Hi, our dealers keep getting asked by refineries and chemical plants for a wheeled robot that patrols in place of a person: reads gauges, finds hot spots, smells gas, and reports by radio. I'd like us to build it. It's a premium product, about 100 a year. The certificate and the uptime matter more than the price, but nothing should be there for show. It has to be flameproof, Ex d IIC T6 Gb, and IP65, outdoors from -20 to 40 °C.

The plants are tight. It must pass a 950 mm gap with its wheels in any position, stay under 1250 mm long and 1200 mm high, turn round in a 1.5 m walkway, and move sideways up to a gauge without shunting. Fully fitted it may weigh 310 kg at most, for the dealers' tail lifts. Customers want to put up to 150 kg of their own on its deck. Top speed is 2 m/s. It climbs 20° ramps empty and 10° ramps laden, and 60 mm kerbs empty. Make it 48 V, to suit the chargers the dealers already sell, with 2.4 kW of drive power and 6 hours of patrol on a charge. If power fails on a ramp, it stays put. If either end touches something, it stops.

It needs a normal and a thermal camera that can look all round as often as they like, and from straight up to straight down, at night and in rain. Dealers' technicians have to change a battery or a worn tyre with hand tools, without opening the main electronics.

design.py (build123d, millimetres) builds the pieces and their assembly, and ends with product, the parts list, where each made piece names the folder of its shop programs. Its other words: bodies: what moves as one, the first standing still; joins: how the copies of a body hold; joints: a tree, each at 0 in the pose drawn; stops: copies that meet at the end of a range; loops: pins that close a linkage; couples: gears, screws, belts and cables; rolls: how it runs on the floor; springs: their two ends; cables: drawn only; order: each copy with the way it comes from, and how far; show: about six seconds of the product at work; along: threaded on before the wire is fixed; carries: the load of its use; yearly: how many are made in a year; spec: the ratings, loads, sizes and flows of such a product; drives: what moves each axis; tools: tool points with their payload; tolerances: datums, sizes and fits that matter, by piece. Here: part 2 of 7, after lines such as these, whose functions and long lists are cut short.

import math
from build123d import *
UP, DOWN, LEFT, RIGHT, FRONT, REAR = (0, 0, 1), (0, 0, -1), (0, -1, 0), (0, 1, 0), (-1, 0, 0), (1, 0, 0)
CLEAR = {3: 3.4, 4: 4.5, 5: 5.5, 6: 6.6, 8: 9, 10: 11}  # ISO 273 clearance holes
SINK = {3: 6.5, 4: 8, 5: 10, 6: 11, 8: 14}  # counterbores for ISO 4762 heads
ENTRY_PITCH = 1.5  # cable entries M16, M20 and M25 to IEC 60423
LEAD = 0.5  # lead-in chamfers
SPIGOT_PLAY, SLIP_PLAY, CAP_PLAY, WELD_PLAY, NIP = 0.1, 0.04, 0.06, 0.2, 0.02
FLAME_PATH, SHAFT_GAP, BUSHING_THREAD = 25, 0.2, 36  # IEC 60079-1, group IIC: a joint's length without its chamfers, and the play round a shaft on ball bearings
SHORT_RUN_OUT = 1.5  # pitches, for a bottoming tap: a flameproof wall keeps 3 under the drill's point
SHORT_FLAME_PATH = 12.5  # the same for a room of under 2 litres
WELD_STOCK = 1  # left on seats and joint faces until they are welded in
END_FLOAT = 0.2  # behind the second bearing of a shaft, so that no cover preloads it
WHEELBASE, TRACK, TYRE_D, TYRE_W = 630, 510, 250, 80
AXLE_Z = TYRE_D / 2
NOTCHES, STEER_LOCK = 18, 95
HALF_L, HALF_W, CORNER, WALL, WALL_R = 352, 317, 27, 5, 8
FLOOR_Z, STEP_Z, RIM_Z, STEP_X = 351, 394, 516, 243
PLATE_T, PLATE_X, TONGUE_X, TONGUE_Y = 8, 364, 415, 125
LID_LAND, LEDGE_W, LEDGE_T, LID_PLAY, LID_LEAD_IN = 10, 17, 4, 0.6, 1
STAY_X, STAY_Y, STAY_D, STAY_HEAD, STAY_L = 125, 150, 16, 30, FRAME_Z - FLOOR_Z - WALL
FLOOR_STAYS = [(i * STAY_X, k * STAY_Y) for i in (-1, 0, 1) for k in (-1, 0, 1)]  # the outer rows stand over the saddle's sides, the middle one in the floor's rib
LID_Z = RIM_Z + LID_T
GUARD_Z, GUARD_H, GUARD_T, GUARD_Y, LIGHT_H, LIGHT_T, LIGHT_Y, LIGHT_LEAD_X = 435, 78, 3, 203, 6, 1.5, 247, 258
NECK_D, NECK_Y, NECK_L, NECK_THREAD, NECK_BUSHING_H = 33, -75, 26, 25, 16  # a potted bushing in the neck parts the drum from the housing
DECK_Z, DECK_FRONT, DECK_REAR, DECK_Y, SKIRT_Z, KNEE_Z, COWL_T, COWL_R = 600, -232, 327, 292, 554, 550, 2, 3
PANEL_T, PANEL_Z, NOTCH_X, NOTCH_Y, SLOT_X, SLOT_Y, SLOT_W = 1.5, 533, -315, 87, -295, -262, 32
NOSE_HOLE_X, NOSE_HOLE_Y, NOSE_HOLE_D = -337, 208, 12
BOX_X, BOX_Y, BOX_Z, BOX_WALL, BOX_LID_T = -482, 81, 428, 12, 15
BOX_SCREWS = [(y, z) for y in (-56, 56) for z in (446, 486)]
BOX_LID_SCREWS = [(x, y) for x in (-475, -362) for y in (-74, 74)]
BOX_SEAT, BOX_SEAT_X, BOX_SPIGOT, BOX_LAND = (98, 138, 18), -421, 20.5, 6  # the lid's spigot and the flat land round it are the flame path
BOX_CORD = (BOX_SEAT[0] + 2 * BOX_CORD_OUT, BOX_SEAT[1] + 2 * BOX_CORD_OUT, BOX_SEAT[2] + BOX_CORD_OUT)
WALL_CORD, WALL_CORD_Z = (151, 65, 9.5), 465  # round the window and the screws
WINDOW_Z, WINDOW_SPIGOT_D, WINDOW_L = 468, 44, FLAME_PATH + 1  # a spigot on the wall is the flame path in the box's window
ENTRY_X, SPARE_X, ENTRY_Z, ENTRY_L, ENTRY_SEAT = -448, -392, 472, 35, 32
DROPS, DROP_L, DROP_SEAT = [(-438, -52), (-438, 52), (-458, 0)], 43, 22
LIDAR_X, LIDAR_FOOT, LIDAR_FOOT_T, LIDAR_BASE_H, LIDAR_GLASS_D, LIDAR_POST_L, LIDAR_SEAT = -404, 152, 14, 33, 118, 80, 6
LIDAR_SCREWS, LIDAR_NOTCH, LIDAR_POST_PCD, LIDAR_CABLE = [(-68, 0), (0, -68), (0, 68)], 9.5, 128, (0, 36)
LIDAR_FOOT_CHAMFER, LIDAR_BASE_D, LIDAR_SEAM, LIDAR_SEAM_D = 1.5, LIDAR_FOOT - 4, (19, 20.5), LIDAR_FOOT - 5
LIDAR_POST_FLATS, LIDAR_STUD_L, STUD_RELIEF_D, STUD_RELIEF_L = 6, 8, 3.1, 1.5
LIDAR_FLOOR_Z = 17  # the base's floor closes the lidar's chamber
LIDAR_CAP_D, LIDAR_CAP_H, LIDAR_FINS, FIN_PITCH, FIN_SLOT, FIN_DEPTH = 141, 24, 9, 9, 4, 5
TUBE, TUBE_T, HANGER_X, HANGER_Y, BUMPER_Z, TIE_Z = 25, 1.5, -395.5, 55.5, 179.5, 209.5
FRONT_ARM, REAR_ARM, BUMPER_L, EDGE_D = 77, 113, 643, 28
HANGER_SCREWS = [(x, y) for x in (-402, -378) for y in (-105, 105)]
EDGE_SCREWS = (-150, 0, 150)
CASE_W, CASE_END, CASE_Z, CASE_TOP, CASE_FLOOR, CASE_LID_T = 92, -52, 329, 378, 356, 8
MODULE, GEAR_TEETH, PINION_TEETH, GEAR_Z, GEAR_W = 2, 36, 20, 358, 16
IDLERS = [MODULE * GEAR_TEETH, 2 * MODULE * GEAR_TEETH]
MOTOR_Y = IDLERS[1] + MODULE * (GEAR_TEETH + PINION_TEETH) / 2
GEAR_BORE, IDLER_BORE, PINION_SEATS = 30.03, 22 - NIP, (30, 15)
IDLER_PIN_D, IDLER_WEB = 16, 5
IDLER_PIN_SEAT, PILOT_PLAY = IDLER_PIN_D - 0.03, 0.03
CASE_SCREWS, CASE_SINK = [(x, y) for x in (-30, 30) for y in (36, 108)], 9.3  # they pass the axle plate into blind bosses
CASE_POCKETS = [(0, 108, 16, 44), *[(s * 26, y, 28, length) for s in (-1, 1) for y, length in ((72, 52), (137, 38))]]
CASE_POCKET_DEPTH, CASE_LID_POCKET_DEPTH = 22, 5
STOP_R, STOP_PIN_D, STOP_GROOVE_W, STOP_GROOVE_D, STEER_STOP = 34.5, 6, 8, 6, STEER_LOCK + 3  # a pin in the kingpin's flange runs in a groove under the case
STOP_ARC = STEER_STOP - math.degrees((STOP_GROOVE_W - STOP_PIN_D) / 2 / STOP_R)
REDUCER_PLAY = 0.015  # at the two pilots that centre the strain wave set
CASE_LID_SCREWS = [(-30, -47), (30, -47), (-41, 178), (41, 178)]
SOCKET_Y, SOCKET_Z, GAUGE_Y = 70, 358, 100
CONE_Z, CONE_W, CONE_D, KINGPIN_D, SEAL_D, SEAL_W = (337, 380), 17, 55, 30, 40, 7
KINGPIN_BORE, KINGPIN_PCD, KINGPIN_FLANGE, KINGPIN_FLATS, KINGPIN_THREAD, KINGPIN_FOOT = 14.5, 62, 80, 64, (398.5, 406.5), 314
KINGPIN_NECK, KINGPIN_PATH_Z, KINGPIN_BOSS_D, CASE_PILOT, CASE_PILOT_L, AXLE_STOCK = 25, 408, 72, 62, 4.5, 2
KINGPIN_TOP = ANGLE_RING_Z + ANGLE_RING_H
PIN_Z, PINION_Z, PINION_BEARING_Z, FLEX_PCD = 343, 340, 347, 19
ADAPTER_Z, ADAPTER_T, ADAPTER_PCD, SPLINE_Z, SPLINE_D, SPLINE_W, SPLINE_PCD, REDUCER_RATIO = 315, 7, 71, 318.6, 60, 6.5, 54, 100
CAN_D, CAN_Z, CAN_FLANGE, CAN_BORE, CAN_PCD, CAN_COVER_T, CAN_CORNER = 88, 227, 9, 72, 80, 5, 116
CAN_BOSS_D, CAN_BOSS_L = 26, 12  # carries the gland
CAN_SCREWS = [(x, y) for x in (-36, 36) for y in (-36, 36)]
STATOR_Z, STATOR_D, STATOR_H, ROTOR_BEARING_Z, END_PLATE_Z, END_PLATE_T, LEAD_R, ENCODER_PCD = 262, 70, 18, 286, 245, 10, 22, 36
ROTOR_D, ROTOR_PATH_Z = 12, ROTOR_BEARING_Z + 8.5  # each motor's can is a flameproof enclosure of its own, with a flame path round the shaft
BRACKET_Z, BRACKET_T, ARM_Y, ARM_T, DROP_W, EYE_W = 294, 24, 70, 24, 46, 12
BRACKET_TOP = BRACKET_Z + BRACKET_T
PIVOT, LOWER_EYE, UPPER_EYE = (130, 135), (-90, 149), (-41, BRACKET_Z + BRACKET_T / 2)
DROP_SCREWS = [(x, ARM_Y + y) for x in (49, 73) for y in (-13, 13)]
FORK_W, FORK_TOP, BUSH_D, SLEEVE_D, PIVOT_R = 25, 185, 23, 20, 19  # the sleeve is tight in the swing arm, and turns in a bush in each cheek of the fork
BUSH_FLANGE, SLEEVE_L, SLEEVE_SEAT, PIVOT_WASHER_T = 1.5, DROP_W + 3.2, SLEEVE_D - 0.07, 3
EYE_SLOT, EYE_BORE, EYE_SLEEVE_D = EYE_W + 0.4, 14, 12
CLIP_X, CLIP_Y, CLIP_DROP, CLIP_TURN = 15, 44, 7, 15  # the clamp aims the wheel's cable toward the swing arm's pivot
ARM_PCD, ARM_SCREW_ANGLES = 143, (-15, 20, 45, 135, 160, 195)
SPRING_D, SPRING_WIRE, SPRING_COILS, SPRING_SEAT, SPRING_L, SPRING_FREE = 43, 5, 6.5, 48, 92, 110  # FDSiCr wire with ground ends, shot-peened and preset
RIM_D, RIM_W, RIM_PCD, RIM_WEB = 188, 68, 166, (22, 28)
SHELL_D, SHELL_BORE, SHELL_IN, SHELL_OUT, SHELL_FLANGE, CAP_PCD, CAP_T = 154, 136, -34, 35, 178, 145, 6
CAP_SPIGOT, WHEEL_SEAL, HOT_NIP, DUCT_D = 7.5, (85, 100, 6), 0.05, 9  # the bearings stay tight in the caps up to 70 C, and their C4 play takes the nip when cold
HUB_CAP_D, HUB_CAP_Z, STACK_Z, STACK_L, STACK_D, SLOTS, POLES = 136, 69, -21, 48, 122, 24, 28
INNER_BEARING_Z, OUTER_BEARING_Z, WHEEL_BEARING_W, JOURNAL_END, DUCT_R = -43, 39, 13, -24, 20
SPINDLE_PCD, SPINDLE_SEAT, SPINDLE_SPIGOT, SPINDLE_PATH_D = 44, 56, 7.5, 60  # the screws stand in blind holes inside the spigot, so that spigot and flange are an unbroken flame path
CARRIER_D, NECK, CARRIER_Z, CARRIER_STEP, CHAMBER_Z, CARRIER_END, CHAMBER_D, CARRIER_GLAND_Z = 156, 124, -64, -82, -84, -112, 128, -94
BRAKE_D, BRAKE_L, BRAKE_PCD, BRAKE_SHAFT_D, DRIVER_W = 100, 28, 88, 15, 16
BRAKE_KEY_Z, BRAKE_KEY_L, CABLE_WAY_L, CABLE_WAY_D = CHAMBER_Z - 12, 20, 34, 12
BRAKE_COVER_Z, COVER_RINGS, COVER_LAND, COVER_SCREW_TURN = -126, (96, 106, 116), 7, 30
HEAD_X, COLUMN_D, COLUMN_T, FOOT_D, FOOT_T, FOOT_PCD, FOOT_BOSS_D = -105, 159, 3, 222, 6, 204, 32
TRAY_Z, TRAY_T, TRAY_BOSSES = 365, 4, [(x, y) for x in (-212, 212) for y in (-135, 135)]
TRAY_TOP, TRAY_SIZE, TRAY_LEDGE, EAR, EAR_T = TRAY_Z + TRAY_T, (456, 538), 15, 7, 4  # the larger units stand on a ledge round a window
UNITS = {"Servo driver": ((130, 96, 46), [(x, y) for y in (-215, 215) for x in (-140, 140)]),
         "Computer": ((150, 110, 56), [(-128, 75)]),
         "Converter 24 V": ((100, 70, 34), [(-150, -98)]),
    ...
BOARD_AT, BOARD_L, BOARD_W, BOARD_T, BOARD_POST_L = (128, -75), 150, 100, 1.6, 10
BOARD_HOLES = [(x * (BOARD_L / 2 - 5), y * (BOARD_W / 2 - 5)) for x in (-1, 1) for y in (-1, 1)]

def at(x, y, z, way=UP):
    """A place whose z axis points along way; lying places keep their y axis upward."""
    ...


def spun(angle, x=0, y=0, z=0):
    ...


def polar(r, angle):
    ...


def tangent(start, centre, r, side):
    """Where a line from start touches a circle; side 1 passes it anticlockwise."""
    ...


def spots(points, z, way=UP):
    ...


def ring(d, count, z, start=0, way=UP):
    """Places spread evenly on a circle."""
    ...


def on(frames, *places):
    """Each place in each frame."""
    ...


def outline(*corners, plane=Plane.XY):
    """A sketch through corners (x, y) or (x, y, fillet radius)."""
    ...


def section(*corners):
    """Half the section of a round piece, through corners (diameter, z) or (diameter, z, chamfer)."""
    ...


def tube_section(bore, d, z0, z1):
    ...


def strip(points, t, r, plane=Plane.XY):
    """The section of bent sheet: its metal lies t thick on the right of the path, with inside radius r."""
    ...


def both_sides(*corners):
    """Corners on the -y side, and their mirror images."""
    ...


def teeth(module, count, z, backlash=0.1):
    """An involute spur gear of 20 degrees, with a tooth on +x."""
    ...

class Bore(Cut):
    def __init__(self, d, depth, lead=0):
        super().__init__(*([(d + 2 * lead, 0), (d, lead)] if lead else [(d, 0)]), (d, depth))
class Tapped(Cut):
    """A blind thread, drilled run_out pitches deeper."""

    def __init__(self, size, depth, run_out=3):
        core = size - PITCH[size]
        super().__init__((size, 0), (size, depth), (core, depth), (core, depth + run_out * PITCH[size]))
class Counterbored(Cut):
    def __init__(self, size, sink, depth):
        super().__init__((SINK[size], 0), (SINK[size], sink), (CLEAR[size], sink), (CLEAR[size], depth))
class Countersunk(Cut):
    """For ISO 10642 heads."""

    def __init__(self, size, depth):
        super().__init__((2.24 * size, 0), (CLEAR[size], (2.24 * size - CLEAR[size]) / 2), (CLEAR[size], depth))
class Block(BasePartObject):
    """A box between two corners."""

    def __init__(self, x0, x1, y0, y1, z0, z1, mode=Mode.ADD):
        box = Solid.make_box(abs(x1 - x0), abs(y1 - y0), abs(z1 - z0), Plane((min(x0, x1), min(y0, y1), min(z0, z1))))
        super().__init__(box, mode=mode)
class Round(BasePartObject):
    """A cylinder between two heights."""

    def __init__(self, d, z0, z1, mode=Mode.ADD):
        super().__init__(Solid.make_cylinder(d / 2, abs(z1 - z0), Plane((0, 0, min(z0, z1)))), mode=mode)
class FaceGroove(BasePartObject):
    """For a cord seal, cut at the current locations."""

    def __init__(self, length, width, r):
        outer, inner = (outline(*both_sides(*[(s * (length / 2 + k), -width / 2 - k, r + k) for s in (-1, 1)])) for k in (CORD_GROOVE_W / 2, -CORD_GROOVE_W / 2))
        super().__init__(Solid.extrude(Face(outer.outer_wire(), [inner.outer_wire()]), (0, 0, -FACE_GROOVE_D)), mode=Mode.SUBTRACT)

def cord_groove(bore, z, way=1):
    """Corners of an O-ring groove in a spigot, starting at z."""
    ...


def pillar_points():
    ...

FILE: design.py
def ears(size):
    """Where a unit's two screws stand."""
    return [(-size[0] / 2 - EAR, 0), (size[0] / 2 + EAR, 0)]


def unit_screws():
    return [(x + dx, y + dy) for size, places in UNITS.values() for x, y in places for dx, dy in ears(size)]


def board_posts():
    return [(BOARD_AT[0] + x, BOARD_AT[1] + y) for x, y in BOARD_HOLES]


def make_electronics_plate():
    with BuildPart() as plate:
        with BuildSketch():
            RectangleRounded(*TRAY_SIZE, 12)
            for points, d in (([(0, NECK_Y)], NECK_D + 5), (FLOOR_STAYS, STAY_HEAD + 2)):
                with Locations(*points):
                    Circle(d / 2, mode=Mode.SUBTRACT)
            for size, points in [*UNITS.values(), ((BOARD_L, BOARD_W), [BOARD_AT])]:
                if min(size[:2]) > 3 * TRAY_LEDGE:
                    with Locations(*points):
                        RectangleRounded(size[0] - 2 * TRAY_LEDGE, size[1] - 2 * TRAY_LEDGE, 6, mode=Mode.SUBTRACT)
        extrude(amount=-TRAY_T)
        for points, d in ((TRAY_BOSSES, CLEAR[6]), (unit_screws(), 4), (board_posts(), 3)):  # M4 and M3
            with Locations(*points):
                Bore(d, TRAY_T)
    return plate.part


def make_control_board():
    with BuildPart() as board:
        with BuildSketch():
            Rectangle(BOARD_L, BOARD_W)
            with Locations(*BOARD_HOLES):
                Circle(1.6, mode=Mode.SUBTRACT)
        extrude(amount=BOARD_T)
    return board.part


# ---------------------------------------------------------------- cowl and trim


def corner_strip(out, t, x, y):
    """The section of sheet that stands out from the housing's front left corner, from x on the side to y on the nose."""
    cut = CORNER + out * (2 - math.sqrt(2))
    return strip([(-x, -HALF_W - out), (cut - HALF_L - out, -HALF_W - out), (-HALF_L - out, cut - HALF_W - out), (-HALF_L - out, -y)], t, WALL_R + WALL + out - t)


def make_corner_guard():
    with BuildPart() as guard:
        extrude(corner_strip(GUARD_T, GUARD_T, STEP_X, GUARD_Y), GUARD_H / 2, both=True)
        with Locations(at(-LIGHT_LEAD_X, -HALF_W, 0, RIGHT)):
            Bore(3.5, GUARD_T)
    return guard.part


def make_light_strip():
    with BuildPart() as light:
        extrude(corner_strip(GUARD_T + LIGHT_T, LIGHT_T, STEP_X + 1, LIGHT_Y), LIGHT_H / 2, both=True)
    return light.part


NOSE_SLOPE = math.atan2(DECK_Z - SKIRT_Z, HALF_L + DECK_FRONT)
SIDE_LEAN = math.atan2(HALF_W - DECK_Y, DECK_Z - KNEE_Z)
MITRE = COWL_T / math.sqrt(2)  # how far the inside of a 45 degree corner lies in from its outside
CORNER_Z = 562  # top of the cowl's corner facet


def make_cowl():
    deck_y, skirt_y = DECK_Y - COWL_T * math.cos(SIDE_LEAN), HALF_W - CORNER - MITRE
    slope = Plane((DECK_FRONT, 0, DECK_Z), x_dir=(math.cos(NOSE_SLOPE), 0, math.sin(NOSE_SLOPE)), z_dir=(-math.sin(NOSE_SLOPE), 0, math.cos(NOSE_SLOPE)))
    down = lambda x: (x - DECK_FRONT) / math.cos(NOSE_SLOPE)  # along the slope
    knee = (down(-329), deck_y + (DECK_Z - CORNER_Z) * math.tan(SIDE_LEAN) - 1.5)
    with BuildPart() as cowl:
        path = [(-HALF_L, LID_Z), (-HALF_L, SKIRT_Z), (DECK_FRONT, DECK_Z), (DECK_REAR, DECK_Z), (DECK_REAR, LID_Z)]
        extrude(strip(path, COWL_T, COWL_R, Plane.XZ), HALF_W, both=True)
        for s in (-1, 1):
            Block(DECK_FRONT - 4, DECK_REAR, s * deck_y, s * HALF_W, DECK_Z - 8, DECK_Z, Mode.SUBTRACT)
            Block(-HALF_L, -HALF_L + 5, s * skirt_y, s * HALF_W, LID_Z, DECK_Z, Mode.SUBTRACT)
            edge = [(0, deck_y), (down(DECK_FRONT - 8), deck_y), knee, (down(-HALF_L + 5), skirt_y), (down(-HALF_L), skirt_y), (down(-HALF_L), HALF_W), (0, HALF_W)]
            extrude(outline(*[(x, s * y) for x, y in edge], plane=slope), 4, both=True, mode=Mode.SUBTRACT)
            edge = [(deck_y, DECK_Z - 7), (HALF_W - COWL_T - 0.2, KNEE_Z - 6), (HALF_W - COWL_T - 0.2, LID_Z), (HALF_W, LID_Z), (HALF_W, DECK_Z - 7)]
            extrude(outline(*[(s * y, z) for y, z in edge], plane=Plane.YZ.offset(DECK_REAR)), -COWL_T, mode=Mode.SUBTRACT)
        for x, y, w, r in ((NOTCH_X, 0, 2 * NOTCH_Y, 4), (SLOT_X, SLOT_Y, SLOT_W, SLOT_W / 2)):  # for the lidar and the conduit
            extrude(outline((down(x), y - w / 2, r), (down(x), y + w / 2, r), (-160, y + w / 2), (-160, y - w / 2), plane=slope.offset(1)), -40, mode=Mode.SUBTRACT)
        with BuildSketch(slope):
            with Locations(*[(down(NOSE_HOLE_X), s * NOSE_HOLE_Y) for s in (-1, 1)]):
                Circle(NOSE_HOLE_D / 2)
        extrude(amount=-COWL_T, mode=Mode.SUBTRACT)
        with Locations(*spots(pillar_points(), DECK_Z)):
            Bore(CLEAR[6] + 1, COWL_T)
        with Locations((HEAD_X, 0, DECK_Z)):
            Bore(FOOT_BOSS_D + 16, COWL_T)
    return cowl.part


def side_sheet(out, t, r, z):
    """The cowl's left side, or what lies on it out further."""
    knee_z = KNEE_Z + out * math.tan(SIDE_LEAN / 2)
    rise = lambda height: (height - KNEE_Z) / math.cos(SIDE_LEAN)  # up the leaning face
    lean = Plane((0, -HALF_W - out, knee_z), x_dir=(1, 0, 0), z_dir=(0, -math.cos(SIDE_LEAN), math.sin(SIDE_LEAN)))
    top, front = lean.from_local_coords((0, rise(DECK_Z))), CORNER - HALF_L + MITRE
    with BuildPart() as sheet:
        extrude(strip([(-HALF_W - out, z), (-HALF_W - out, knee_z), (top.Y, top.Z)], t, r, Plane.YZ.offset(front)), DECK_REAR - front)
        extrude(outline((front, 4), (front, rise(CORNER_Z + 2)), (front - 4.5, rise(CORNER_Z)), plane=lean), -t)
        extrude(outline((front, rise(CORNER_Z + 2)), (DECK_FRONT, rise(DECK_Z)), (front, rise(DECK_Z)), plane=lean), -t, mode=Mode.SUBTRACT)
    return sheet.part


def make_left_cheek():
    return side_sheet(0, COWL_T, COWL_R, LID_Z)


def make_right_cheek():
    return mirror(make_left_cheek(), Plane.XZ)


def make_left_shoulder_panel():
    return side_sheet(PANEL_T, PANEL_T, COWL_R + COWL_T, PANEL_Z)


def make_right_shoulder_panel():
    return mirror(make_left_shoulder_panel(), Plane.XZ)


def make_cowl_corner():
    w = CORNER * math.sqrt(2)
    with BuildPart() as corner:
        extrude(outline((0, LID_Z), (w, LID_Z), (w, KNEE_Z), (w - 9, CORNER_Z), (0, SKIRT_Z)), COWL_T / 2, both=True)
    return corner.part


def make_cowl_recess():
    """Walls in the lidar's notch."""
    front, back = COWL_T - HALF_L, NOTCH_X + 1
    under = lambda x: SKIRT_Z + (x + HALF_L) * math.tan(NOSE_SLOPE) - COWL_T / math.cos(NOSE_SLOPE)  # the nose's lower face
    top = under(back - COWL_R)
    with BuildPart() as recess:
        extrude(strip([(front, -NOTCH_Y), (back, -NOTCH_Y), (back, NOTCH_Y), (front, NOTCH_Y)], COWL_T, COWL_R, Plane.XY.offset(LID_Z)), top - LID_Z, dir=UP)
        extrude(outline((front, under(front) - COWL_R), (front + COWL_R, under(front + COWL_R)), (back - COWL_R, top), (front, top), plane=Plane.XZ), HALF_W, both=True, mode=Mode.SUBTRACT)
    return recess.part


# ---------------------------------------------------------------- wiring boxes, lidar and bumpers

BOX_ENTRIES = [at(ENTRY_X, -BOX_Y, ENTRY_Z, LEFT), at(ENTRY_X, BOX_Y, ENTRY_Z, RIGHT), at(SPARE_X, -BOX_Y, ENTRY_Z, LEFT)]
BOX_GROOVES = [(at(BOX_SEAT_X, 0, RIM_Z), BOX_CORD), (at(-HALF_L, 0, WALL_CORD_Z, REAR), WALL_CORD)]


def box_seat(inset, z):
    """The plan of the lid's seat."""
    (length, width, r), x = BOX_SEAT, BOX_SEAT_X
    return outline(*both_sides(*[(x + s * (length / 2 - inset), inset - width / 2, r - inset) for s in (-1, 1)]), plane=Plane.XY.offset(z))


def make_wiring_box(stock=0):
    """Its top, the lid's seat, its back and the window are finished after the bosses are welded in."""
    (length, width, r), top, seat_z = BOX_SEAT, RIM_Z + stock, RIM_Z - BOX_SPIGOT - 0.5
    front, back, side = BOX_SEAT_X - length / 2 + WELD_STOCK, BOX_SEAT_X + length / 2 - WELD_STOCK, WELD_STOCK - width / 2
    cavity = both_sides((front, side, r - WELD_STOCK), (back, side, r - WELD_STOCK), (back, -40, 12), (-HALF_L - WINDOW_L, -28, 12))  # the wall is thicker round the window
    with BuildPart() as box:
        extrude(outline(*both_sides((BOX_X, -BOX_Y, 4), (stock - HALF_L, -BOX_Y)), plane=Plane.XY.offset(BOX_Z)), top - BOX_Z)
        extrude(box_seat(stock, top), seat_z - top, mode=Mode.SUBTRACT)
        extrude(outline(*cavity, plane=Plane.XY.offset(seat_z)), BOX_Z + 10 - seat_z, mode=Mode.SUBTRACT)
        with Locations(*BOX_ENTRIES):
            Bore(ENTRY_SEAT, 2 * BOX_WALL)
        with Locations(*spots(DROPS, BOX_Z, DOWN)):
            Bore(DROP_SEAT, 10)
        if not stock:
            with Locations(at(-HALF_L, 0, WINDOW_Z, REAR)):
                Bore(WINDOW_SPIGOT_D + SPIGOT_PLAY, WINDOW_L, LEAD)
            with Locations(*[at(-HALF_L, y, z, REAR) for y, z in BOX_SCREWS]):
                Tapped(8, 13)
            with Locations(*spots(BOX_LID_SCREWS, RIM_Z)):
                Tapped(5, 12.5)
            for place, size in BOX_GROOVES:
                with Locations(place):
                    FaceGroove(*size)
    return box.part


def make_box_lid():
    with BuildPart() as lid:
        extrude(outline(*both_sides((BOX_X, -BOX_Y, 4), (-HALF_L - 0.5, -BOX_Y))), -BOX_LID_T)
        extrude(box_seat(SPIGOT_PLAY / 2, -BOX_LID_T), -BOX_SPIGOT)
        chamfer(lid.faces().sort_by(Axis.Z)[0].edges(), LID_LEAD_IN)
        extrude(box_seat(4, -BOX_LID_T), -BOX_SPIGOT, mode=Mode.SUBTRACT)
        with Locations(*BOX_LID_SCREWS):
            Counterbored(5, 6, BOX_LID_T)
        with Locations((LIDAR_X, 0)):
            with Locations(*LIDAR_SCREWS):
                Tapped(5, 9, SHORT_RUN_OUT)
            with Locations(LIDAR_CABLE):
                Bore(20, BOX_LID_T)  # M20 x 1.5
    return lid.part


def entry_boss(thread, d, seat, length, deep):
    """A welded boss with a cable entry thread; the gland holds the cable clear of its chamfered mouth."""
    core = thread - ENTRY_PITCH
    with BuildPart() as boss:
        revolve(section((core, -deep, 1), (seat - WELD_PLAY, -deep, LEAD), (seat - WELD_PLAY, 0), (d, 0), (d, length, 1), (thread, length), (thread, length - 15), (core, length - 15)), Axis.Z)
    return boss.part


def make_side_boss():
    return entry_boss(25, 38, ENTRY_SEAT, ENTRY_L, 8)


def make_drop_boss():
    return entry_boss(16, 28, DROP_SEAT, DROP_L, 8)


RIB_DEPTH, RIB_SLOTS = 2.5, [spun(a) * at(LIDAR_FOOT / 2, s * (15 + k * 7), 0) for a in (90, 180, 270) for s in (-1, 1) for k in range(6)]


def lidar_foot_plan():
    half, cut = LIDAR_FOOT / 2, 20
    return both_sides((half + 8, -48), (half - cut, -half), (cut - half, -half), (-half, cut - half))


def make_lidar_foot():
    """Only a stand: no face of it is a flame path."""
    half = LIDAR_FOOT / 2
    with BuildPart() as foot:
        extrude(outline(*lidar_foot_plan()), LIDAR_FOOT_T)
        chamfer(foot.faces().sort_by(Axis.Z)[-1].edges().sort_by(Axis.X)[:-1], LIDAR_FOOT_CHAMFER)
        with BuildSketch(Plane.XY.offset(LIDAR_FOOT_T)):
            add(outline(*both_sides((66, -42), (half + 8, -42, 10))))
            Circle(half - 0.5, mode=Mode.SUBTRACT)
        extrude(amount=LIDAR_BASE_H - 2)
        with BuildSketch():  # cooling ribs
            with Locations(*RIB_SLOTS):
                SlotCenterToCenter(2 * RIB_DEPTH, FIN_SLOT)
        extrude(amount=LIDAR_FOOT_T, mode=Mode.SUBTRACT)
        with Locations(*spots(LIDAR_SCREWS, LIDAR_FOOT_T)):
            Bore(CLEAR[5], LIDAR_FOOT_T)
        with Locations((0, 0, LIDAR_FOOT_T)):
            Bore(116, LIDAR_FOOT_T)
    return foot.part


def make_lidar_base(seam=True):
    """With the cemented glass and the cap it is the lidar's flameproof enclosure: a gland and a stopping plug shut the two holes in its floor."""
    d, top, seat, core, head = LIDAR_BASE_D, LIDAR_BASE_H, LIDAR_GLASS_D + 0.2, 16 - ENTRY_PITCH, LIDAR_BASE_H - LIDAR_SEAT - 6
    with BuildPart() as base:
        revolve(section((CLEAR[6], head), (core, head), (core, 12.5), (16, 12.5), (16, 0), (d, 0, LEAD), (d, top - 11), (d - 12, top), (seat, top, LEAD), (seat, top - LIDAR_SEAT),
                        (CLEAR[6], top - LIDAR_SEAT)), Axis.Z)  # M16 x 1.5 under the lidar's screw
        revolve(tube_section(22, 120, 0, LIDAR_FLOOR_Z), Axis.Z, mode=Mode.SUBTRACT)
        if seam:
            revolve(tube_section(LIDAR_SEAM_D, LIDAR_FOOT, *LIDAR_SEAM), Axis.Z, mode=Mode.SUBTRACT)
        for x, y in LIDAR_SCREWS:
            with BuildSketch(Plane.XY.offset(top)):
                with Locations(spun(math.degrees(math.atan2(y, x)), x, y)):
                    with Locations((7, 0)):
                        SlotCenterToCenter(14, SINK[5])
            extrude(amount=-LIDAR_NOTCH, mode=Mode.SUBTRACT)
        with Locations(*spots(LIDAR_SCREWS, top)):
            Bore(CLEAR[5], top)
        with Locations(*ring(LIDAR_POST_PCD, 3, top)):
            Tapped(4, 9)
        with Locations((*LIDAR_CABLE, top)):
            Bore(16, top)  # M16 x 1.5
    return base.part


def make_lidar_post():
    """Three of them hold the cap against an explosion, with no help from the glass' cement. Aged to H1025."""
    with BuildPart() as post:
        with BuildSketch():
            RegularPolygon(LIDAR_POST_FLATS / 2, 6, major_radius=False)
        extrude(amount=LIDAR_POST_L)
        revolve(section((0, -LIDAR_STUD_L), (4, -LIDAR_STUD_L, LEAD), (4, -STUD_RELIEF_L), (STUD_RELIEF_D, -STUD_RELIEF_L), (STUD_RELIEF_D, 0), (0, 0)), Axis.Z)  # M4
        with Locations((0, 0, LIDAR_POST_L)):
            Tapped(4, LIDAR_STUD_L)
    return post.part


def make_lidar_cap():
    seat, rim = LIDAR_GLASS_D + 0.2, LIDAR_CAP_H - FIN_DEPTH
    with BuildPart() as cap:
        revolve(section((0, 12), (104, 12), (104, LIDAR_SEAT), (seat, LIDAR_SEAT), (seat, 0, LEAD), (LIDAR_CAP_D, 0, 1), (LIDAR_CAP_D, rim, 1), (118, rim), (100, LIDAR_CAP_H), (0, LIDAR_CAP_H)), Axis.Z)
        with GridLocations(0, FIN_PITCH, 1, LIDAR_FINS):
            Block(-LIDAR_CAP_D, LIDAR_CAP_D, -FIN_SLOT / 2, FIN_SLOT / 2, rim, LIDAR_CAP_H, Mode.SUBTRACT)
        with Locations(*ring(LIDAR_POST_PCD, 3, rim)):
            Countersunk(4, rim)
    return cap.part


def make_hanger_plate():
    with BuildPart() as plate:
        extrude(outline(*both_sides((-TONGUE_X, -TONGUE_Y, 14), (-PLATE_X - 1, -TONGUE_Y, 4))), -PLATE_T)
        with BuildSketch():  # between the uprights
            with Locations((-(TONGUE_X + PLATE_X + 1) / 2, 0)):
                SlotOverall(64, 24, rotation=90)
        extrude(amount=-PLATE_T, mode=Mode.SUBTRACT)
        with Locations(*HANGER_SCREWS):
            Bore(CLEAR[8], PLATE_T)
    return plate.part


def square_tube(length, holes=()):
    with BuildPart() as tube:
        with BuildSketch():
            Rectangle(TUBE, TUBE)
            Rectangle(TUBE - 2 * TUBE_T, TUBE - 2 * TUBE_T, mode=Mode.SUBTRACT)
        extrude(amount=length)
        for z in holes:
            with Locations(at(TUBE / 2, 0, z, REAR)):
                Bore(SINK[5], TUBE / 2)  # the screw's head goes through, and bears on the front wall
                Bore(CLEAR[5], TUBE)
    return tube.part


UPRIGHT_L = STEP_Z - 2 * PLATE_T - BUMPER_Z + TUBE / 2


def make_hanger_upright():
    return square_tube(UPRIGHT_L)


def make_hanger_tie():
    return square_tube(2 * HANGER_Y - TUBE)


def make_front_hanger_arm():
    return square_tube(FRONT_ARM)


def make_rear_hanger_arm():
    return square_tube(REAR_ARM)


def make_bumper_bar():
    return square_tube(BUMPER_L, [BUMPER_L / 2 + y for y in EDGE_SCREWS])


def make_bumper_end():
    with BuildPart() as end:
        Block(-TUBE / 2, TUBE / 2, -TUBE / 2, TUBE / 2, 0, TUBE_T)
    return end.part


# ---------------------------------------------------------------- steering


def case_plan(z):
    return outline((-CASE_W / 2, CASE_END, 2), (CASE_W / 2, CASE_END, 2), (CASE_W / 2, MOTOR_Y + CASE_W / 2, CASE_W / 2), (-CASE_W / 2, MOTOR_Y + CASE_W / 2, CASE_W / 2), plane=Plane.XY.offset(z))


def case_sides(y):
    return [at(-CASE_W / 2, y, SOCKET_Z, FRONT), at(CASE_W / 2, y, SOCKET_Z, REAR)]


def case_pockets(z):
    return [outline(*[(x + i * width / 2, y + k * length / 2, 7) for i, k in ((-1, -1), (1, -1), (1, 1), (-1, 1))], plane=Plane.XY.offset(z)) for x, y, width, length in CASE_POCKETS]


def make_gear_case():
    """It holds nothing electric, and lies outside the flameproof enclosures."""
    with BuildPart() as case:
        extrude(case_plan(CASE_Z), CASE_TOP - CASE_Z)
        with BuildSketch(Plane.XY.offset(CASE_TOP)):
            with Locations(*[(0, y) for y in (0, *IDLERS, MOTOR_Y)]):
                Circle(MODULE * (GEAR_TEETH + 4) / 2)
            with Locations((0, MOTOR_Y / 2)):
                Rectangle(40, MOTOR_Y)
        extrude(amount=CASE_FLOOR - CASE_TOP, mode=Mode.SUBTRACT)
        with Locations(at(0, 0, CASE_Z, DOWN)):
            Bore(CONE_D, CONE_Z[0] + CONE_W - CASE_Z, LEAD)  # H7 for the seal and the 32006
            Bore(48, CASE_FLOOR - CASE_Z)
        with BuildSketch(Plane.XY.offset(CASE_Z)):
            SlotArc(Edge.make_three_point_arc(*[polar(STOP_R, s * STOP_ARC - 90) for s in (-1, 0, 1)]), STOP_GROOVE_W)
        extrude(amount=STOP_GROOVE_D, mode=Mode.SUBTRACT)
        extrude(case_pockets(CASE_Z), CASE_POCKET_DEPTH, mode=Mode.SUBTRACT)
        with Locations(at(0, MOTOR_Y, CASE_Z, DOWN)):
            Bore(52, 5, LEAD)  # the adapter's pilot
            Bore(46, 15)
            Bore(43, CASE_FLOOR - CASE_Z)
        with Locations((0, MOTOR_Y, CASE_FLOOR)):
            Bore(47, CASE_FLOOR - PINION_BEARING_Z, LEAD)  # H7 for the 61906
        with Locations(*[(0, y, CASE_FLOOR) for y in IDLERS]):
            Bore(IDLER_PIN_SEAT, CASE_FLOOR - PIN_Z, LEAD)
        with Locations(*on([at(0, MOTOR_Y, 0)], *ring(ADAPTER_PCD, 4, CASE_Z, 0, DOWN))):
            Tapped(5, 10)
        with Locations(*spots(CASE_SCREWS, CASE_Z, DOWN)):
            Counterbored(8, CASE_SINK, CASE_TOP - CASE_Z)
        with Locations(*spots(CASE_LID_SCREWS, CASE_TOP)):
            Tapped(4, 10)
        with Locations(*case_sides(SOCKET_Y)):
            Bore(13, 4)
        with Locations(*case_sides(GAUGE_Y)):
            Bore(8, 4)
    return case.part


def outward(x, y):
    """At a screw of the case's lid, with x toward the nearest edge."""
    return spun(-90 if y < 0 else 0 if x > 0 else 180, x, y)

def make_gear_case_lid():
    top, boss_top = CASE_TOP + CASE_LID_T, CASE_TOP + CASE_LID_T + CASE_PILOT_L
    with BuildPart() as lid:
        extrude(case_plan(CASE_TOP), CASE_LID_T)
        lip = [(CASE_W / 2, CASE_END + 20), (CASE_W / 2 + 1, CASE_END + 13), (CASE_W / 2 + 1, CASE_END - 1, 2)]  # its outer end stands proud of the case
        extrude(outline(*lip, *[(-c[0], *c[1:]) for c in lip[::-1]], plane=Plane.XY.offset(CASE_TOP)), CASE_LID_T)
        Round(CASE_PILOT - PILOT_PLAY, top, boss_top)  # centres the kingpin in its flame path
        extrude(case_pockets(top), -CASE_LID_POCKET_DEPTH, mode=Mode.SUBTRACT)
        with Locations((0, 0, boss_top)):
            Bore(CONE_D, boss_top - CONE_Z[1], LEAD)  # H7 for the 32006
            Bore(48, boss_top - CASE_TOP)
        with Locations(*[at(0, y, CASE_TOP, DOWN) for y in IDLERS]):
            Bore(IDLER_PIN_D, 5.5, LEAD)
        with Locations(at(0, MOTOR_Y, CASE_TOP, DOWN)):
            Bore(24 - NIP, 5 + END_FLOAT, LEAD)  # N7 for the 6802
            Bore(21, 6)
        with BuildSketch(Plane.XY.offset(top)):  # open pockets for the screw heads
            for x, y in CASE_LID_SCREWS:
                with Locations(outward(x, y)):
                    with Locations((5, 0)):
                        SlotCenterToCenter(10, SINK[4])
        extrude(amount=-4.5, mode=Mode.SUBTRACT)
        for points, d in ((CASE_LID_SCREWS, CLEAR[4]), (CASE_SCREWS, CLEAR[8])):
            with Locations(*spots(points, top)):
                Bore(d, CASE_LID_T)
    return lid.part


def keyseat(r, z, length, w, depth):
    """The sketch of a DIN 6885 key's seat on the +x side of a shaft, at its floor."""
    return outline(*[(y, z + dz, w / 2) for y, dz in ((-w / 2, -length / 2), (w / 2, -length / 2), (w / 2, length / 2), (-w / 2, length / 2))], plane=Plane.YZ.offset(r - depth))


def make_kingpin():
    d, flange_top, (start, end) = KINGPIN_D, BRACKET_TOP + 9, KINGPIN_THREAD
    seat = d + NIP / 2  # k6 for the 32006
    with BuildPart() as kingpin:
        revolve(section((16, KINGPIN_FOOT), (d - SLIP_PLAY, KINGPIN_FOOT, LEAD), (d - SLIP_PLAY, BRACKET_TOP), (KINGPIN_FLANGE, BRACKET_TOP, LEAD),
                        (KINGPIN_FLANGE, flange_top, 1), (SEAL_D, flange_top), (SEAL_D, CONE_Z[0], 1), (seat, CONE_Z[0]), (seat, start - 3), (d - 2.5, start - 3), (d - 2.5, start),
                        (seat, start), (seat, end, 1), (KINGPIN_NECK, end), (KINGPIN_NECK, KINGPIN_TOP, LEAD), (KINGPIN_BORE, KINGPIN_TOP, LEAD),
                        (KINGPIN_BORE, KINGPIN_FOOT + 20), (16, KINGPIN_FOOT + 20)), Axis.Z)  # M16 x 1.5 for the bushing
        Block(-KINGPIN_FLATS / 2, KINGPIN_FLATS / 2, -KINGPIN_FLANGE, KINGPIN_FLANGE, 0, RIM_Z, Mode.INTERSECT)
        extrude(keyseat(d / 2, GEAR_Z + GEAR_W / 2 + 1, 20, 8, 4), 5, mode=Mode.SUBTRACT)
        with Locations(*ring(KINGPIN_PCD, 4, flange_top, 45)):
            Bore(8, 9)  # M8
        with Locations((0, -STOP_R, flange_top)):
            Bore(STOP_PIN_D - NIP, 9)
    return kingpin.part


def make_steering_gear():
    low, high, bore = CONE_Z[0] + CONE_W, CONE_Z[1] - 0.5, GEAR_BORE
    with BuildPart() as gear:
        extrude(teeth(MODULE, GEAR_TEETH, GEAR_Z), GEAR_W, dir=UP)
        Round(42, low, high)  # short of the upper bearing, so that the nut can set the preload
        revolve(section((0, low), (bore + 1, low), (bore, low + LEAD), (bore, high - LEAD), (bore + 1, high), (0, high)), Axis.Z, mode=Mode.SUBTRACT)
        Block(0, KINGPIN_D / 2 + 3.3, -4, 4, low, high, Mode.SUBTRACT)
        with Locations(*ring(52, 6, GEAR_Z + GEAR_W, 30)):
            Bore(8.5, GEAR_W)
    return gear.part


def make_idler():
    low, high = CASE_FLOOR + 0.1, CASE_TOP - 0.1
    with BuildPart() as idler:
        extrude(teeth(MODULE, GEAR_TEETH, GEAR_Z), GEAR_W, dir=UP)
        Round(34, low, high)
        with Locations((0, 0, high)):
            Bore(IDLER_BORE, high - low, LEAD)  # N6 for the HK1616, which runs on an h6 pin
        revolve(tube_section(34, 56, GEAR_Z + IDLER_WEB, high), Axis.Z, mode=Mode.SUBTRACT)
        with Locations(*ring(45, 6, GEAR_Z + IDLER_WEB)):
            Bore(10, IDLER_WEB)
    return idler.part


def make_steering_pinion():
    low, top = PINION_SEATS  # k6 for the 61906 and the 6802
    with BuildPart() as pinion:
        revolve(section((0, PINION_Z - 3), (10 - REDUCER_PLAY, PINION_Z - 3, LEAD), (10 - REDUCER_PLAY, PINION_Z), (low, PINION_Z, LEAD), (low, CASE_FLOOR), (34, CASE_FLOOR), (34, GEAR_Z),
                        (18, GEAR_Z), (18, CASE_TOP), (top, CASE_TOP), (top, CASE_TOP + 5, LEAD), (0, CASE_TOP + 5)), Axis.Z)
        extrude(teeth(MODULE, PINION_TEETH, GEAR_Z - 1), GEAR_W + 2, dir=UP)
        with Locations(*ring(FLEX_PCD, 6, PINION_Z, 0, DOWN)):
            Tapped(5, 8)
    return pinion.part


def make_motor_adapter():
    neck, pilot = CAN_D - 4, 52 - REDUCER_PLAY
    with BuildPart() as adapter:
        revolve(section((SPLINE_D, ADAPTER_Z, LEAD), (CAN_CORNER, ADAPTER_Z), (CAN_CORNER, ADAPTER_Z + ADAPTER_T), (neck, ADAPTER_Z + ADAPTER_T), (neck, CASE_Z), (pilot, CASE_Z),
                        (pilot, CASE_Z + 4, LEAD), (45, CASE_Z + 4), (45, SPLINE_Z), (SPLINE_D, SPLINE_Z)), Axis.Z)
        Block(-CAN_D / 2, CAN_D / 2, -CAN_D / 2, CAN_D / 2, 0, RIM_Z, Mode.INTERSECT)
        with Locations(*ring(ADAPTER_PCD, 4, ADAPTER_Z, 0, DOWN)):
            Counterbored(5, 6, CASE_Z - ADAPTER_Z)
        with Locations(*ring(SPLINE_PCD, 12, SPLINE_Z, 15, DOWN)):
            Tapped(3, 6.5)
        with Locations(*spots(CAN_SCREWS, ADAPTER_Z, DOWN)):
            Bore(5, ADAPTER_T)  # M5
    return adapter.part


def make_motor_housing():
    flange, seat, shoulder = ADAPTER_Z - CAN_FLANGE, END_PLATE_Z + END_PLATE_T, STATOR_Z + STATOR_H
    path_top = ROTOR_PATH_Z + SHORT_FLAME_PATH
    with BuildPart() as housing:
        revolve(section((CAN_BORE, CAN_Z, LEAD), (CAN_D, CAN_Z, LEAD), (CAN_D, flange), (CAN_CORNER, flange), (CAN_CORNER, ADAPTER_Z), (SPLINE_D, ADAPTER_Z, LEAD), (SPLINE_D, path_top),
                        (ROTOR_D, path_top), (ROTOR_D, ROTOR_PATH_Z), (24, ROTOR_PATH_Z), (24, ROTOR_BEARING_Z + 8), (28 - NIP, ROTOR_BEARING_Z + 8), (28 - NIP, ROTOR_BEARING_Z, LEAD), (STATOR_D - 3, ROTOR_BEARING_Z), (STATOR_D - 3, shoulder),
                        (STATOR_D + 0.05, shoulder), (STATOR_D + 0.05, seat), (CAN_BORE, seat)), Axis.Z)
        Block(-CAN_D / 2 - 0.01, CAN_D / 2 + 0.01, -CAN_D / 2 - 0.01, CAN_D / 2 + 0.01, 0, RIM_Z, Mode.INTERSECT)
        revolve(tube_section(32, SPLINE_D - 2, ROTOR_PATH_Z, path_top), Axis.Z, mode=Mode.SUBTRACT)
        with Locations(*spots(CAN_SCREWS, ADAPTER_Z)):
            Bore(CLEAR[5], CAN_FLANGE)
        with Locations(*ring(CAN_PCD, 4, CAN_Z, 45, DOWN)):
            Tapped(4, 12)
    return housing.part


def make_rotor_shaft():
    top, low = SPLINE_Z - 0.5, END_PLATE_Z + END_PLATE_T
    hub = SPLINE_Z - SPLINE_W - 4.6
    with BuildPart() as shaft:
        revolve(section((0, END_PLATE_Z), (ROTOR_D, END_PLATE_Z, LEAD), (ROTOR_D, low), (16, low), (16, STATOR_Z - 2), (39.97, STATOR_Z - 2, LEAD), (39.97, STATOR_Z + STATOR_H + 2),
                        (44, STATOR_Z + STATOR_H + 2), (44, STATOR_Z + STATOR_H + 4), (16, STATOR_Z + STATOR_H + 4), (16, ROTOR_BEARING_Z), (ROTOR_D, ROTOR_BEARING_Z), (ROTOR_D, ROTOR_BEARING_Z + 8),
                        (ROTOR_D - SHAFT_GAP, ROTOR_PATH_Z), (ROTOR_D - SHAFT_GAP, hub, LEAD), (7.98, hub), (7.98, top, 0.3), (0, top)), Axis.Z)
        with Locations(*ring(27, 6, STATOR_Z + STATOR_H + 4)):
            Bore(8.5, STATOR_H + 6)
        Block(3.5, 5, -5, 5, hub + 1, top, Mode.SUBTRACT)  # drives the wave generator
        with Locations((0, 0, top)):
            Tapped(4, 8.5)
        with Locations(at(0, 0, END_PLATE_Z, DOWN)):
            Bore(6.05, 2)  # for the encoder's magnet
    return shaft.part


def make_motor_end_plate():
    top, floor = END_PLATE_Z + END_PLATE_T, END_PLATE_Z + END_PLATE_T - 8 - END_FLOAT
    with BuildPart() as plate:
        revolve(section((24, END_PLATE_Z), (CAN_BORE - SPIGOT_PLAY, END_PLATE_Z, LEAD), (CAN_BORE - SPIGOT_PLAY, top, LEAD), (28 - NIP, top, LEAD), (28 - NIP, floor), (24, floor)), Axis.Z)
        with Locations(*ring(ENCODER_PCD, 2, top, 90)):
            Bore(3, END_PLATE_T)  # M3
        with Locations((LEAD_R + 2, 0, top)):
            Bore(12, END_PLATE_T)
    return plate.part


def make_motor_cover():
    """Its flange stands clear of the housing, so that its screws clamp the end plate. The flame path is the spigot's unbroken land, inside the O-ring."""
    low, flange, spigot = CAN_Z - CAN_COVER_T, CAN_Z - 0.2, CAN_BORE - SPIGOT_PLAY
    with BuildPart() as cover:
        revolve(section((0, low), (CAN_D, low, 1), (CAN_D, flange), *cord_groove(CAN_BORE, flange)[1:], (spigot, END_PLATE_Z, LEAD), (62, END_PLATE_Z), (62, low + 6), (0, low + 6)), Axis.Z)
        with Locations((LEAD_R, 0)):
            Round(CAN_BOSS_D, low - CAN_BOSS_L, low)
        with Locations(*ring(CAN_PCD, 4, low, 0, DOWN)):
            Bore(CLEAR[4], CAN_COVER_T)
        with Locations((LEAD_R, 0, low + 6)):
            Bore(16, CAN_BOSS_L + 6)  # M16 x 1.5
    return cover.part


# ---------------------------------------------------------------- suspension

ARM_SCREWS = [polar(ARM_PCD / 2, a) for a in ARM_SCREW_ANGLES]
CLIP_SCREW = tuple(Vector(0, CLIP_Y) + polar(CLIP_X, -CLIP_TURN))[:2]


def make_steering_bracket():
    """The same either way up, so it serves left and right."""
    near, far = ARM_Y - DROP_W / 2, ARM_Y + DROP_W / 2
    with BuildPart() as bracket:
        extrude(outline((-42, -38, 9), (42, -38, 9), (42, 18, 12), (84, near, 5), (84, far, 3), (38, far, 3), (24, 72, 9), (-12, 72, 9), (-18, far, 3), (-54, far, 3), (-54, 50, 3), (-42, 42, 9)), BRACKET_T / 2, both=True)
        with BuildSketch():
            Circle(KINGPIN_D / 2)
            with Locations((0, 26)):
                SlotCenterToCenter(52, 14, rotation=90)  # the wheel cable's way
            with Locations((-50, ARM_Y)):
                SlotCenterToCenter(44, EYE_SLOT)
            with PolarLocations(KINGPIN_PCD / 2, 4, 45):
                Circle(CLEAR[8] / 2)
            with Locations(*DROP_SCREWS):
                Circle(CLEAR[8] / 2)
            with Locations(CLIP_SCREW):
                Circle(2.5)  # M5
        extrude(amount=BRACKET_T, both=True, mode=Mode.SUBTRACT)
        with Locations(at(UPPER_EYE[0], far, 0, RIGHT)):
            Bore(8.4, DROP_W / 2)
            Tapped(8, 42)
    return bracket.part


def make_drop_arm():
    knees = [(38, BRACKET_Z - 26), (84, BRACKET_Z - 24)]
    with BuildPart() as arm:
        with BuildSketch():
            add(outline((38, BRACKET_Z), (*knees[0], 20), tangent(knees[0], PIVOT, PIVOT_R, 1), tangent(knees[1], PIVOT, PIVOT_R, -1), (*knees[1], 20), (84, BRACKET_Z)))
            with Locations(PIVOT):
                Circle(PIVOT_R)
                Circle(BUSH_D / 2, mode=Mode.SUBTRACT)
        extrude(amount=DROP_W / 2, both=True)
        Block(0, 2 * PIVOT[0], 0, FORK_TOP, -FORK_W / 2, FORK_W / 2, Mode.SUBTRACT)
        with Locations(*[at(x, BRACKET_Z, y - ARM_Y, RIGHT) for x, y in DROP_SCREWS]):
            Tapped(8, 18)
    return arm.part


def make_swing_arm():
    """About the wheel's centre."""
    pivot, eye, r = (PIVOT[0], PIVOT[1] - AXLE_Z), (LOWER_EYE[0], LOWER_EYE[1] - AXLE_Z), CARRIER_D / 2
    with BuildPart() as arm:
        with BuildSketch() as plan:
            Circle(r)
            add(outline((0, 0), polar(r, 48), tangent(polar(r, 48), pivot, 17, -1), tangent(polar(r, -28), pivot, 17, 1), polar(r, -28)))
            add(outline((0, 0), (-69, eye[1] + 11), (eye[0], eye[1] + 11), tangent(polar(r, 192), eye, 11, -1), polar(r, 192)))
            with Locations(pivot):
                Circle(17)
            with Locations(eye):
                Circle(11)
            add(outline((0, 0), polar(2 * r, 208), (0, -3 * r), polar(2 * r, -28)), mode=Mode.SUBTRACT)
            Circle(NECK / 2 + 0.05, mode=Mode.SUBTRACT)
            fillet([plan.vertices().sort_by_distance((*p, 0))[0] for p in (polar(r, 48), (-69, eye[1] + 11), polar(r, 192))], 12)
        extrude(amount=ARM_T / 2, both=True)
        Block(-2 * r, -r - 0.5, -r, r, -EYE_SLOT / 2, EYE_SLOT / 2, Mode.SUBTRACT)
        for points, d in (([pivot], SLEEVE_SEAT), ([eye], 8.1), (ARM_SCREWS, CLEAR[6])):
            with Locations(*spots(points, ARM_T / 2)):
                Bore(d, ARM_T)
    return arm.part


def make_pivot_sleeve():
    with BuildPart() as sleeve:
        revolve(section((CLEAR[8], -SLEEVE_L / 2), (SLEEVE_D - 0.03, -SLEEVE_L / 2, LEAD), (SLEEVE_D - 0.03, SLEEVE_L / 2, LEAD), (CLEAR[8], SLEEVE_L / 2)), Axis.Z)
    return sleeve.part


def make_spring():
    with BuildPart() as spring:
        revolve(tube_section(SPRING_D - 2 * SPRING_WIRE, SPRING_D, 0, SPRING_L), Axis.Z)
    return spring.part


# ---------------------------------------------------------------- wheel and hub motor


def make_tyre():
    r, w = TYRE_D / 2, TYRE_W / 2
    with BuildPart() as tyre:
        with BuildSketch(Plane.XZ):
            with BuildLine():
                Polyline((r - 7, -w + 3), (r - 10, -w), (r - 21, -w), (RIM_D / 2, -RIM_W / 2), (RIM_D / 2, RIM_W / 2), (r - 21, w), (r - 10, w), (r - 7, w - 3))
                ThreePointArc((r - 7, w - 3), (r, 0), (r - 7, -w + 3))
            make_face()
        revolve(axis=Axis.Z)
        for side, start in ((1, 0), (-1, 180 / NOTCHES)):
            notch = outline((-4, side * 11, 3), (4, side * 11, 3), (6.5, side * (w + 1)), (-6.5, side * (w + 1)), plane=Plane.YZ.offset(r - 14))
            extrude([spun(start + k * 360 / NOTCHES) * notch for k in range(NOTCHES)], 15, mode=Mode.SUBTRACT)
    return tyre.part


def make_rim():
    w, (web_in, web_out) = RIM_W / 2, RIM_WEB
    with BuildPart() as rim:
        revolve(section((SHELL_FLANGE + 0.4, -w, 1), (RIM_D, -w), (RIM_D, w), (SHELL_FLANGE + 4, w), (SHELL_FLANGE, web_out), (SHELL_D + 0.2, web_out), (SHELL_D + 0.2, web_in, LEAD), (SHELL_FLANGE + 0.4, web_in)), Axis.Z)
        with Locations(*ring(RIM_PCD, 8, web_out)):
            Bore(CLEAR[5], web_out - web_in)
    return rim.part


def make_rotor_shell():
    web = RIM_WEB[0]
    with BuildPart() as shell:
        revolve(section((SHELL_BORE, SHELL_IN, LEAD), (SHELL_D, SHELL_IN), (SHELL_D, SHELL_IN + 13), (SHELL_D - 8, SHELL_IN + 13), (SHELL_D - 8, web - 8), (SHELL_FLANGE, web - 8), (SHELL_FLANGE, web, LEAD), (SHELL_D, web), (SHELL_D, SHELL_OUT, LEAD),
                        (SHELL_BORE, SHELL_OUT, LEAD), (SHELL_BORE, STACK_Z), (SHELL_BORE - 2, STACK_Z), (SHELL_BORE - 2, SHELL_IN + CAP_SPIGOT + 1), (SHELL_BORE, SHELL_IN + CAP_SPIGOT + 1)), Axis.Z)
        with Locations(*ring(CAP_PCD, 8, SHELL_OUT, 22.5), *ring(CAP_PCD, 8, SHELL_IN, 22.5, DOWN)):
            Tapped(4, 7.5)
        with Locations(*ring(RIM_PCD, 8, web)):
            Bore(5, 8)  # M5
    return shell.part


def make_inner_cap():
    """Its flame path round the spindle lies between bearing and seal."""
    face, spigot, bearing, end = SHELL_IN - CAP_T, SHELL_BORE - CAP_PLAY, INNER_BEARING_Z, CARRIER_Z + 0.7
    seat, path, path_end, top = 80 - HOT_NIP, SPINDLE_PATH_D + SHAFT_GAP, bearing - 1 - SHORT_FLAME_PATH, bearing + WHEEL_BEARING_W
    with BuildPart() as cap:
        revolve(section((WHEEL_SEAL[1], end, LEAD), (WHEEL_SEAL[1] + 7, end, LEAD), (WHEEL_SEAL[1] + 7, face), (SHELL_D, face, LEAD), (SHELL_D, SHELL_IN), (spigot, SHELL_IN), (spigot, SHELL_IN + CAP_SPIGOT, LEAD),
                        (126, SHELL_IN + CAP_SPIGOT), (126, top), (seat, top, LEAD), (seat, bearing), (74, bearing), (74, bearing - 1), (path, bearing - 1), (path, path_end), (WHEEL_SEAL[1], path_end)), Axis.Z)  # R7 for the 61911
        with Locations(*ring(CAP_PCD, 8, SHELL_IN, 22.5)):
            Bore(CLEAR[4], CAP_T)
    return cap.part


def make_hub_cap():
    face, spigot, bearing, floor = SHELL_OUT + CAP_T, SHELL_BORE - CAP_PLAY, OUTER_BEARING_Z + WHEEL_BEARING_W + END_FLOAT, HUB_CAP_Z - 12
    seat = 55 - 0.8 * HOT_NIP
    with BuildPart() as cap:
        revolve(section((0, floor), (49, floor), (49, bearing), (seat, bearing), (seat, OUTER_BEARING_Z, LEAD), (126, OUTER_BEARING_Z), (126, SHELL_OUT - CAP_SPIGOT), (spigot, SHELL_OUT - CAP_SPIGOT, LEAD), (spigot, SHELL_OUT),
                        (SHELL_D, SHELL_OUT), (SHELL_D, face, LEAD), (HUB_CAP_D, face), (HUB_CAP_D, HUB_CAP_Z, 1.5), (0, HUB_CAP_Z)), Axis.Z)  # R7 for the 6006
        revolve(tube_section(68, 126, OUTER_BEARING_Z, HUB_CAP_Z - 6), Axis.Z, mode=Mode.SUBTRACT)
        with BuildSketch(Plane.XY.offset(floor)):  # drives the brake shaft
            SlotOverall(44, DRIVER_W + 0.1)
        extrude(amount=8, mode=Mode.SUBTRACT)
        with Locations(*ring(CAP_PCD, 8, face, 22.5)):
            Bore(CLEAR[4], CAP_T)
    return cap.part


def make_spindle():
    inner, outer, flange = INNER_BEARING_Z + WHEEL_BEARING_W, OUTER_BEARING_Z + WHEEL_BEARING_W, CARRIER_Z + 7
    spigot, end = SPINDLE_SEAT - SPIGOT_PLAY, CARRIER_Z - SPINDLE_SPIGOT
    with BuildPart() as spindle:
        revolve(section((16, inner - 3), (28, inner - 3), (28, end), (spigot, end, LEAD), (spigot, CARRIER_Z), (WHEEL_SEAL[0], CARRIER_Z), (WHEEL_SEAL[0], flange, LEAD), (SPINDLE_PATH_D, flange), (SPINDLE_PATH_D, INNER_BEARING_Z, 1), (55, INNER_BEARING_Z),
                        (55, inner), (52, inner), (52, inner + 2.15), (55, inner + 2.15), (55, JOURNAL_END, LEAD), (30, JOURNAL_END),
                        (30, outer), (28.6, outer), (28.6, outer + 1.6), (30, outer + 1.6), (30, outer + 4, LEAD), (16, outer + 4)), Axis.Z)  # k6 seats, DIN 471 grooves
        extrude(keyseat(15, 12, 32, 8, 4), 5, mode=Mode.SUBTRACT)
        with Locations(*ring(SPINDLE_PCD, 6, end, 0, DOWN)):
            Tapped(6, 11)
        with Locations((0, DUCT_R, JOURNAL_END)):
            Bore(DUCT_D, JOURNAL_END - end)
    return spindle.part


def make_brake_shaft():
    head, end = HUB_CAP_Z - 12, CHAMBER_Z - BRAKE_L
    with BuildPart() as shaft:
        revolve(section((0, end), (BRAKE_SHAFT_D, end, LEAD), (BRAKE_SHAFT_D, head - 0.5), (28, head - 0.5), (28, head + 7.5, LEAD), (0, head + 7.5)), Axis.Z)
        for s in (-1, 1):
            Block(-20, 20, s * DRIVER_W / 2, s * 20, head - 1, head + 8, Mode.SUBTRACT)
        extrude(keyseat(BRAKE_SHAFT_D / 2, BRAKE_KEY_Z, BRAKE_KEY_L, 5, 3), 4, mode=Mode.SUBTRACT)
        with Locations(at(0, 0, end, DOWN)):
            Bore(6.05, 2)  # for the encoder's magnet
    return shaft.part


CARRIER_ENTRIES = {s: at(s * (CARRIER_D / 2 - 1.5), 0, CARRIER_GLAND_Z, (s, 0, 0)) for s in (1, -1)}  # one for the cable and one plugged, so that it serves left and right


def make_motor_carrier():
    floor = CARRIER_Z - SPINDLE_SPIGOT - 1
    with BuildPart() as carrier:
        revolve(section((SPINDLE_SEAT, CARRIER_Z, LEAD), (NECK, CARRIER_Z, 1), (NECK, CARRIER_STEP), (CARRIER_D, CARRIER_STEP, LEAD), (CARRIER_D, CARRIER_END, LEAD), (CHAMBER_D, CARRIER_END, LEAD), (CHAMBER_D, CHAMBER_Z),
                        (24 - NIP / 2, CHAMBER_Z, LEAD), (24 - NIP / 2, CHAMBER_Z + 5), (21, CHAMBER_Z + 5), (21, floor), (SPINDLE_SEAT, floor)), Axis.Z)
        with BuildSketch(Plane.XY.offset(CHAMBER_Z)):  # the motor leads' way under the brake
            with Locations((0, DUCT_R + CABLE_WAY_L / 2)):
                SlotCenterToCenter(CABLE_WAY_L, DUCT_D, rotation=90)
        extrude(amount=CABLE_WAY_D, mode=Mode.SUBTRACT)
        with Locations(*ring(SPINDLE_PCD, 6, CHAMBER_Z, 0, DOWN)):
            Counterbored(6, 6, CARRIER_Z - CHAMBER_Z)
        with Locations(*ring(BRAKE_PCD, 3, CHAMBER_Z, 30, DOWN)):
            Tapped(5, 10.5)
        with Locations(*spots(ARM_SCREWS, CARRIER_STEP)):
            Tapped(6, 12.5)
        with Locations(*ring(ARM_PCD, 6, CARRIER_END, COVER_SCREW_TURN, DOWN)):
            Tapped(4, 7.5)
        with Locations(*CARRIER_ENTRIES.values()):
            Bore(16, 15)  # M16 x 1.5
            Round(24, 0, 3, Mode.SUBTRACT)
    return carrier.part
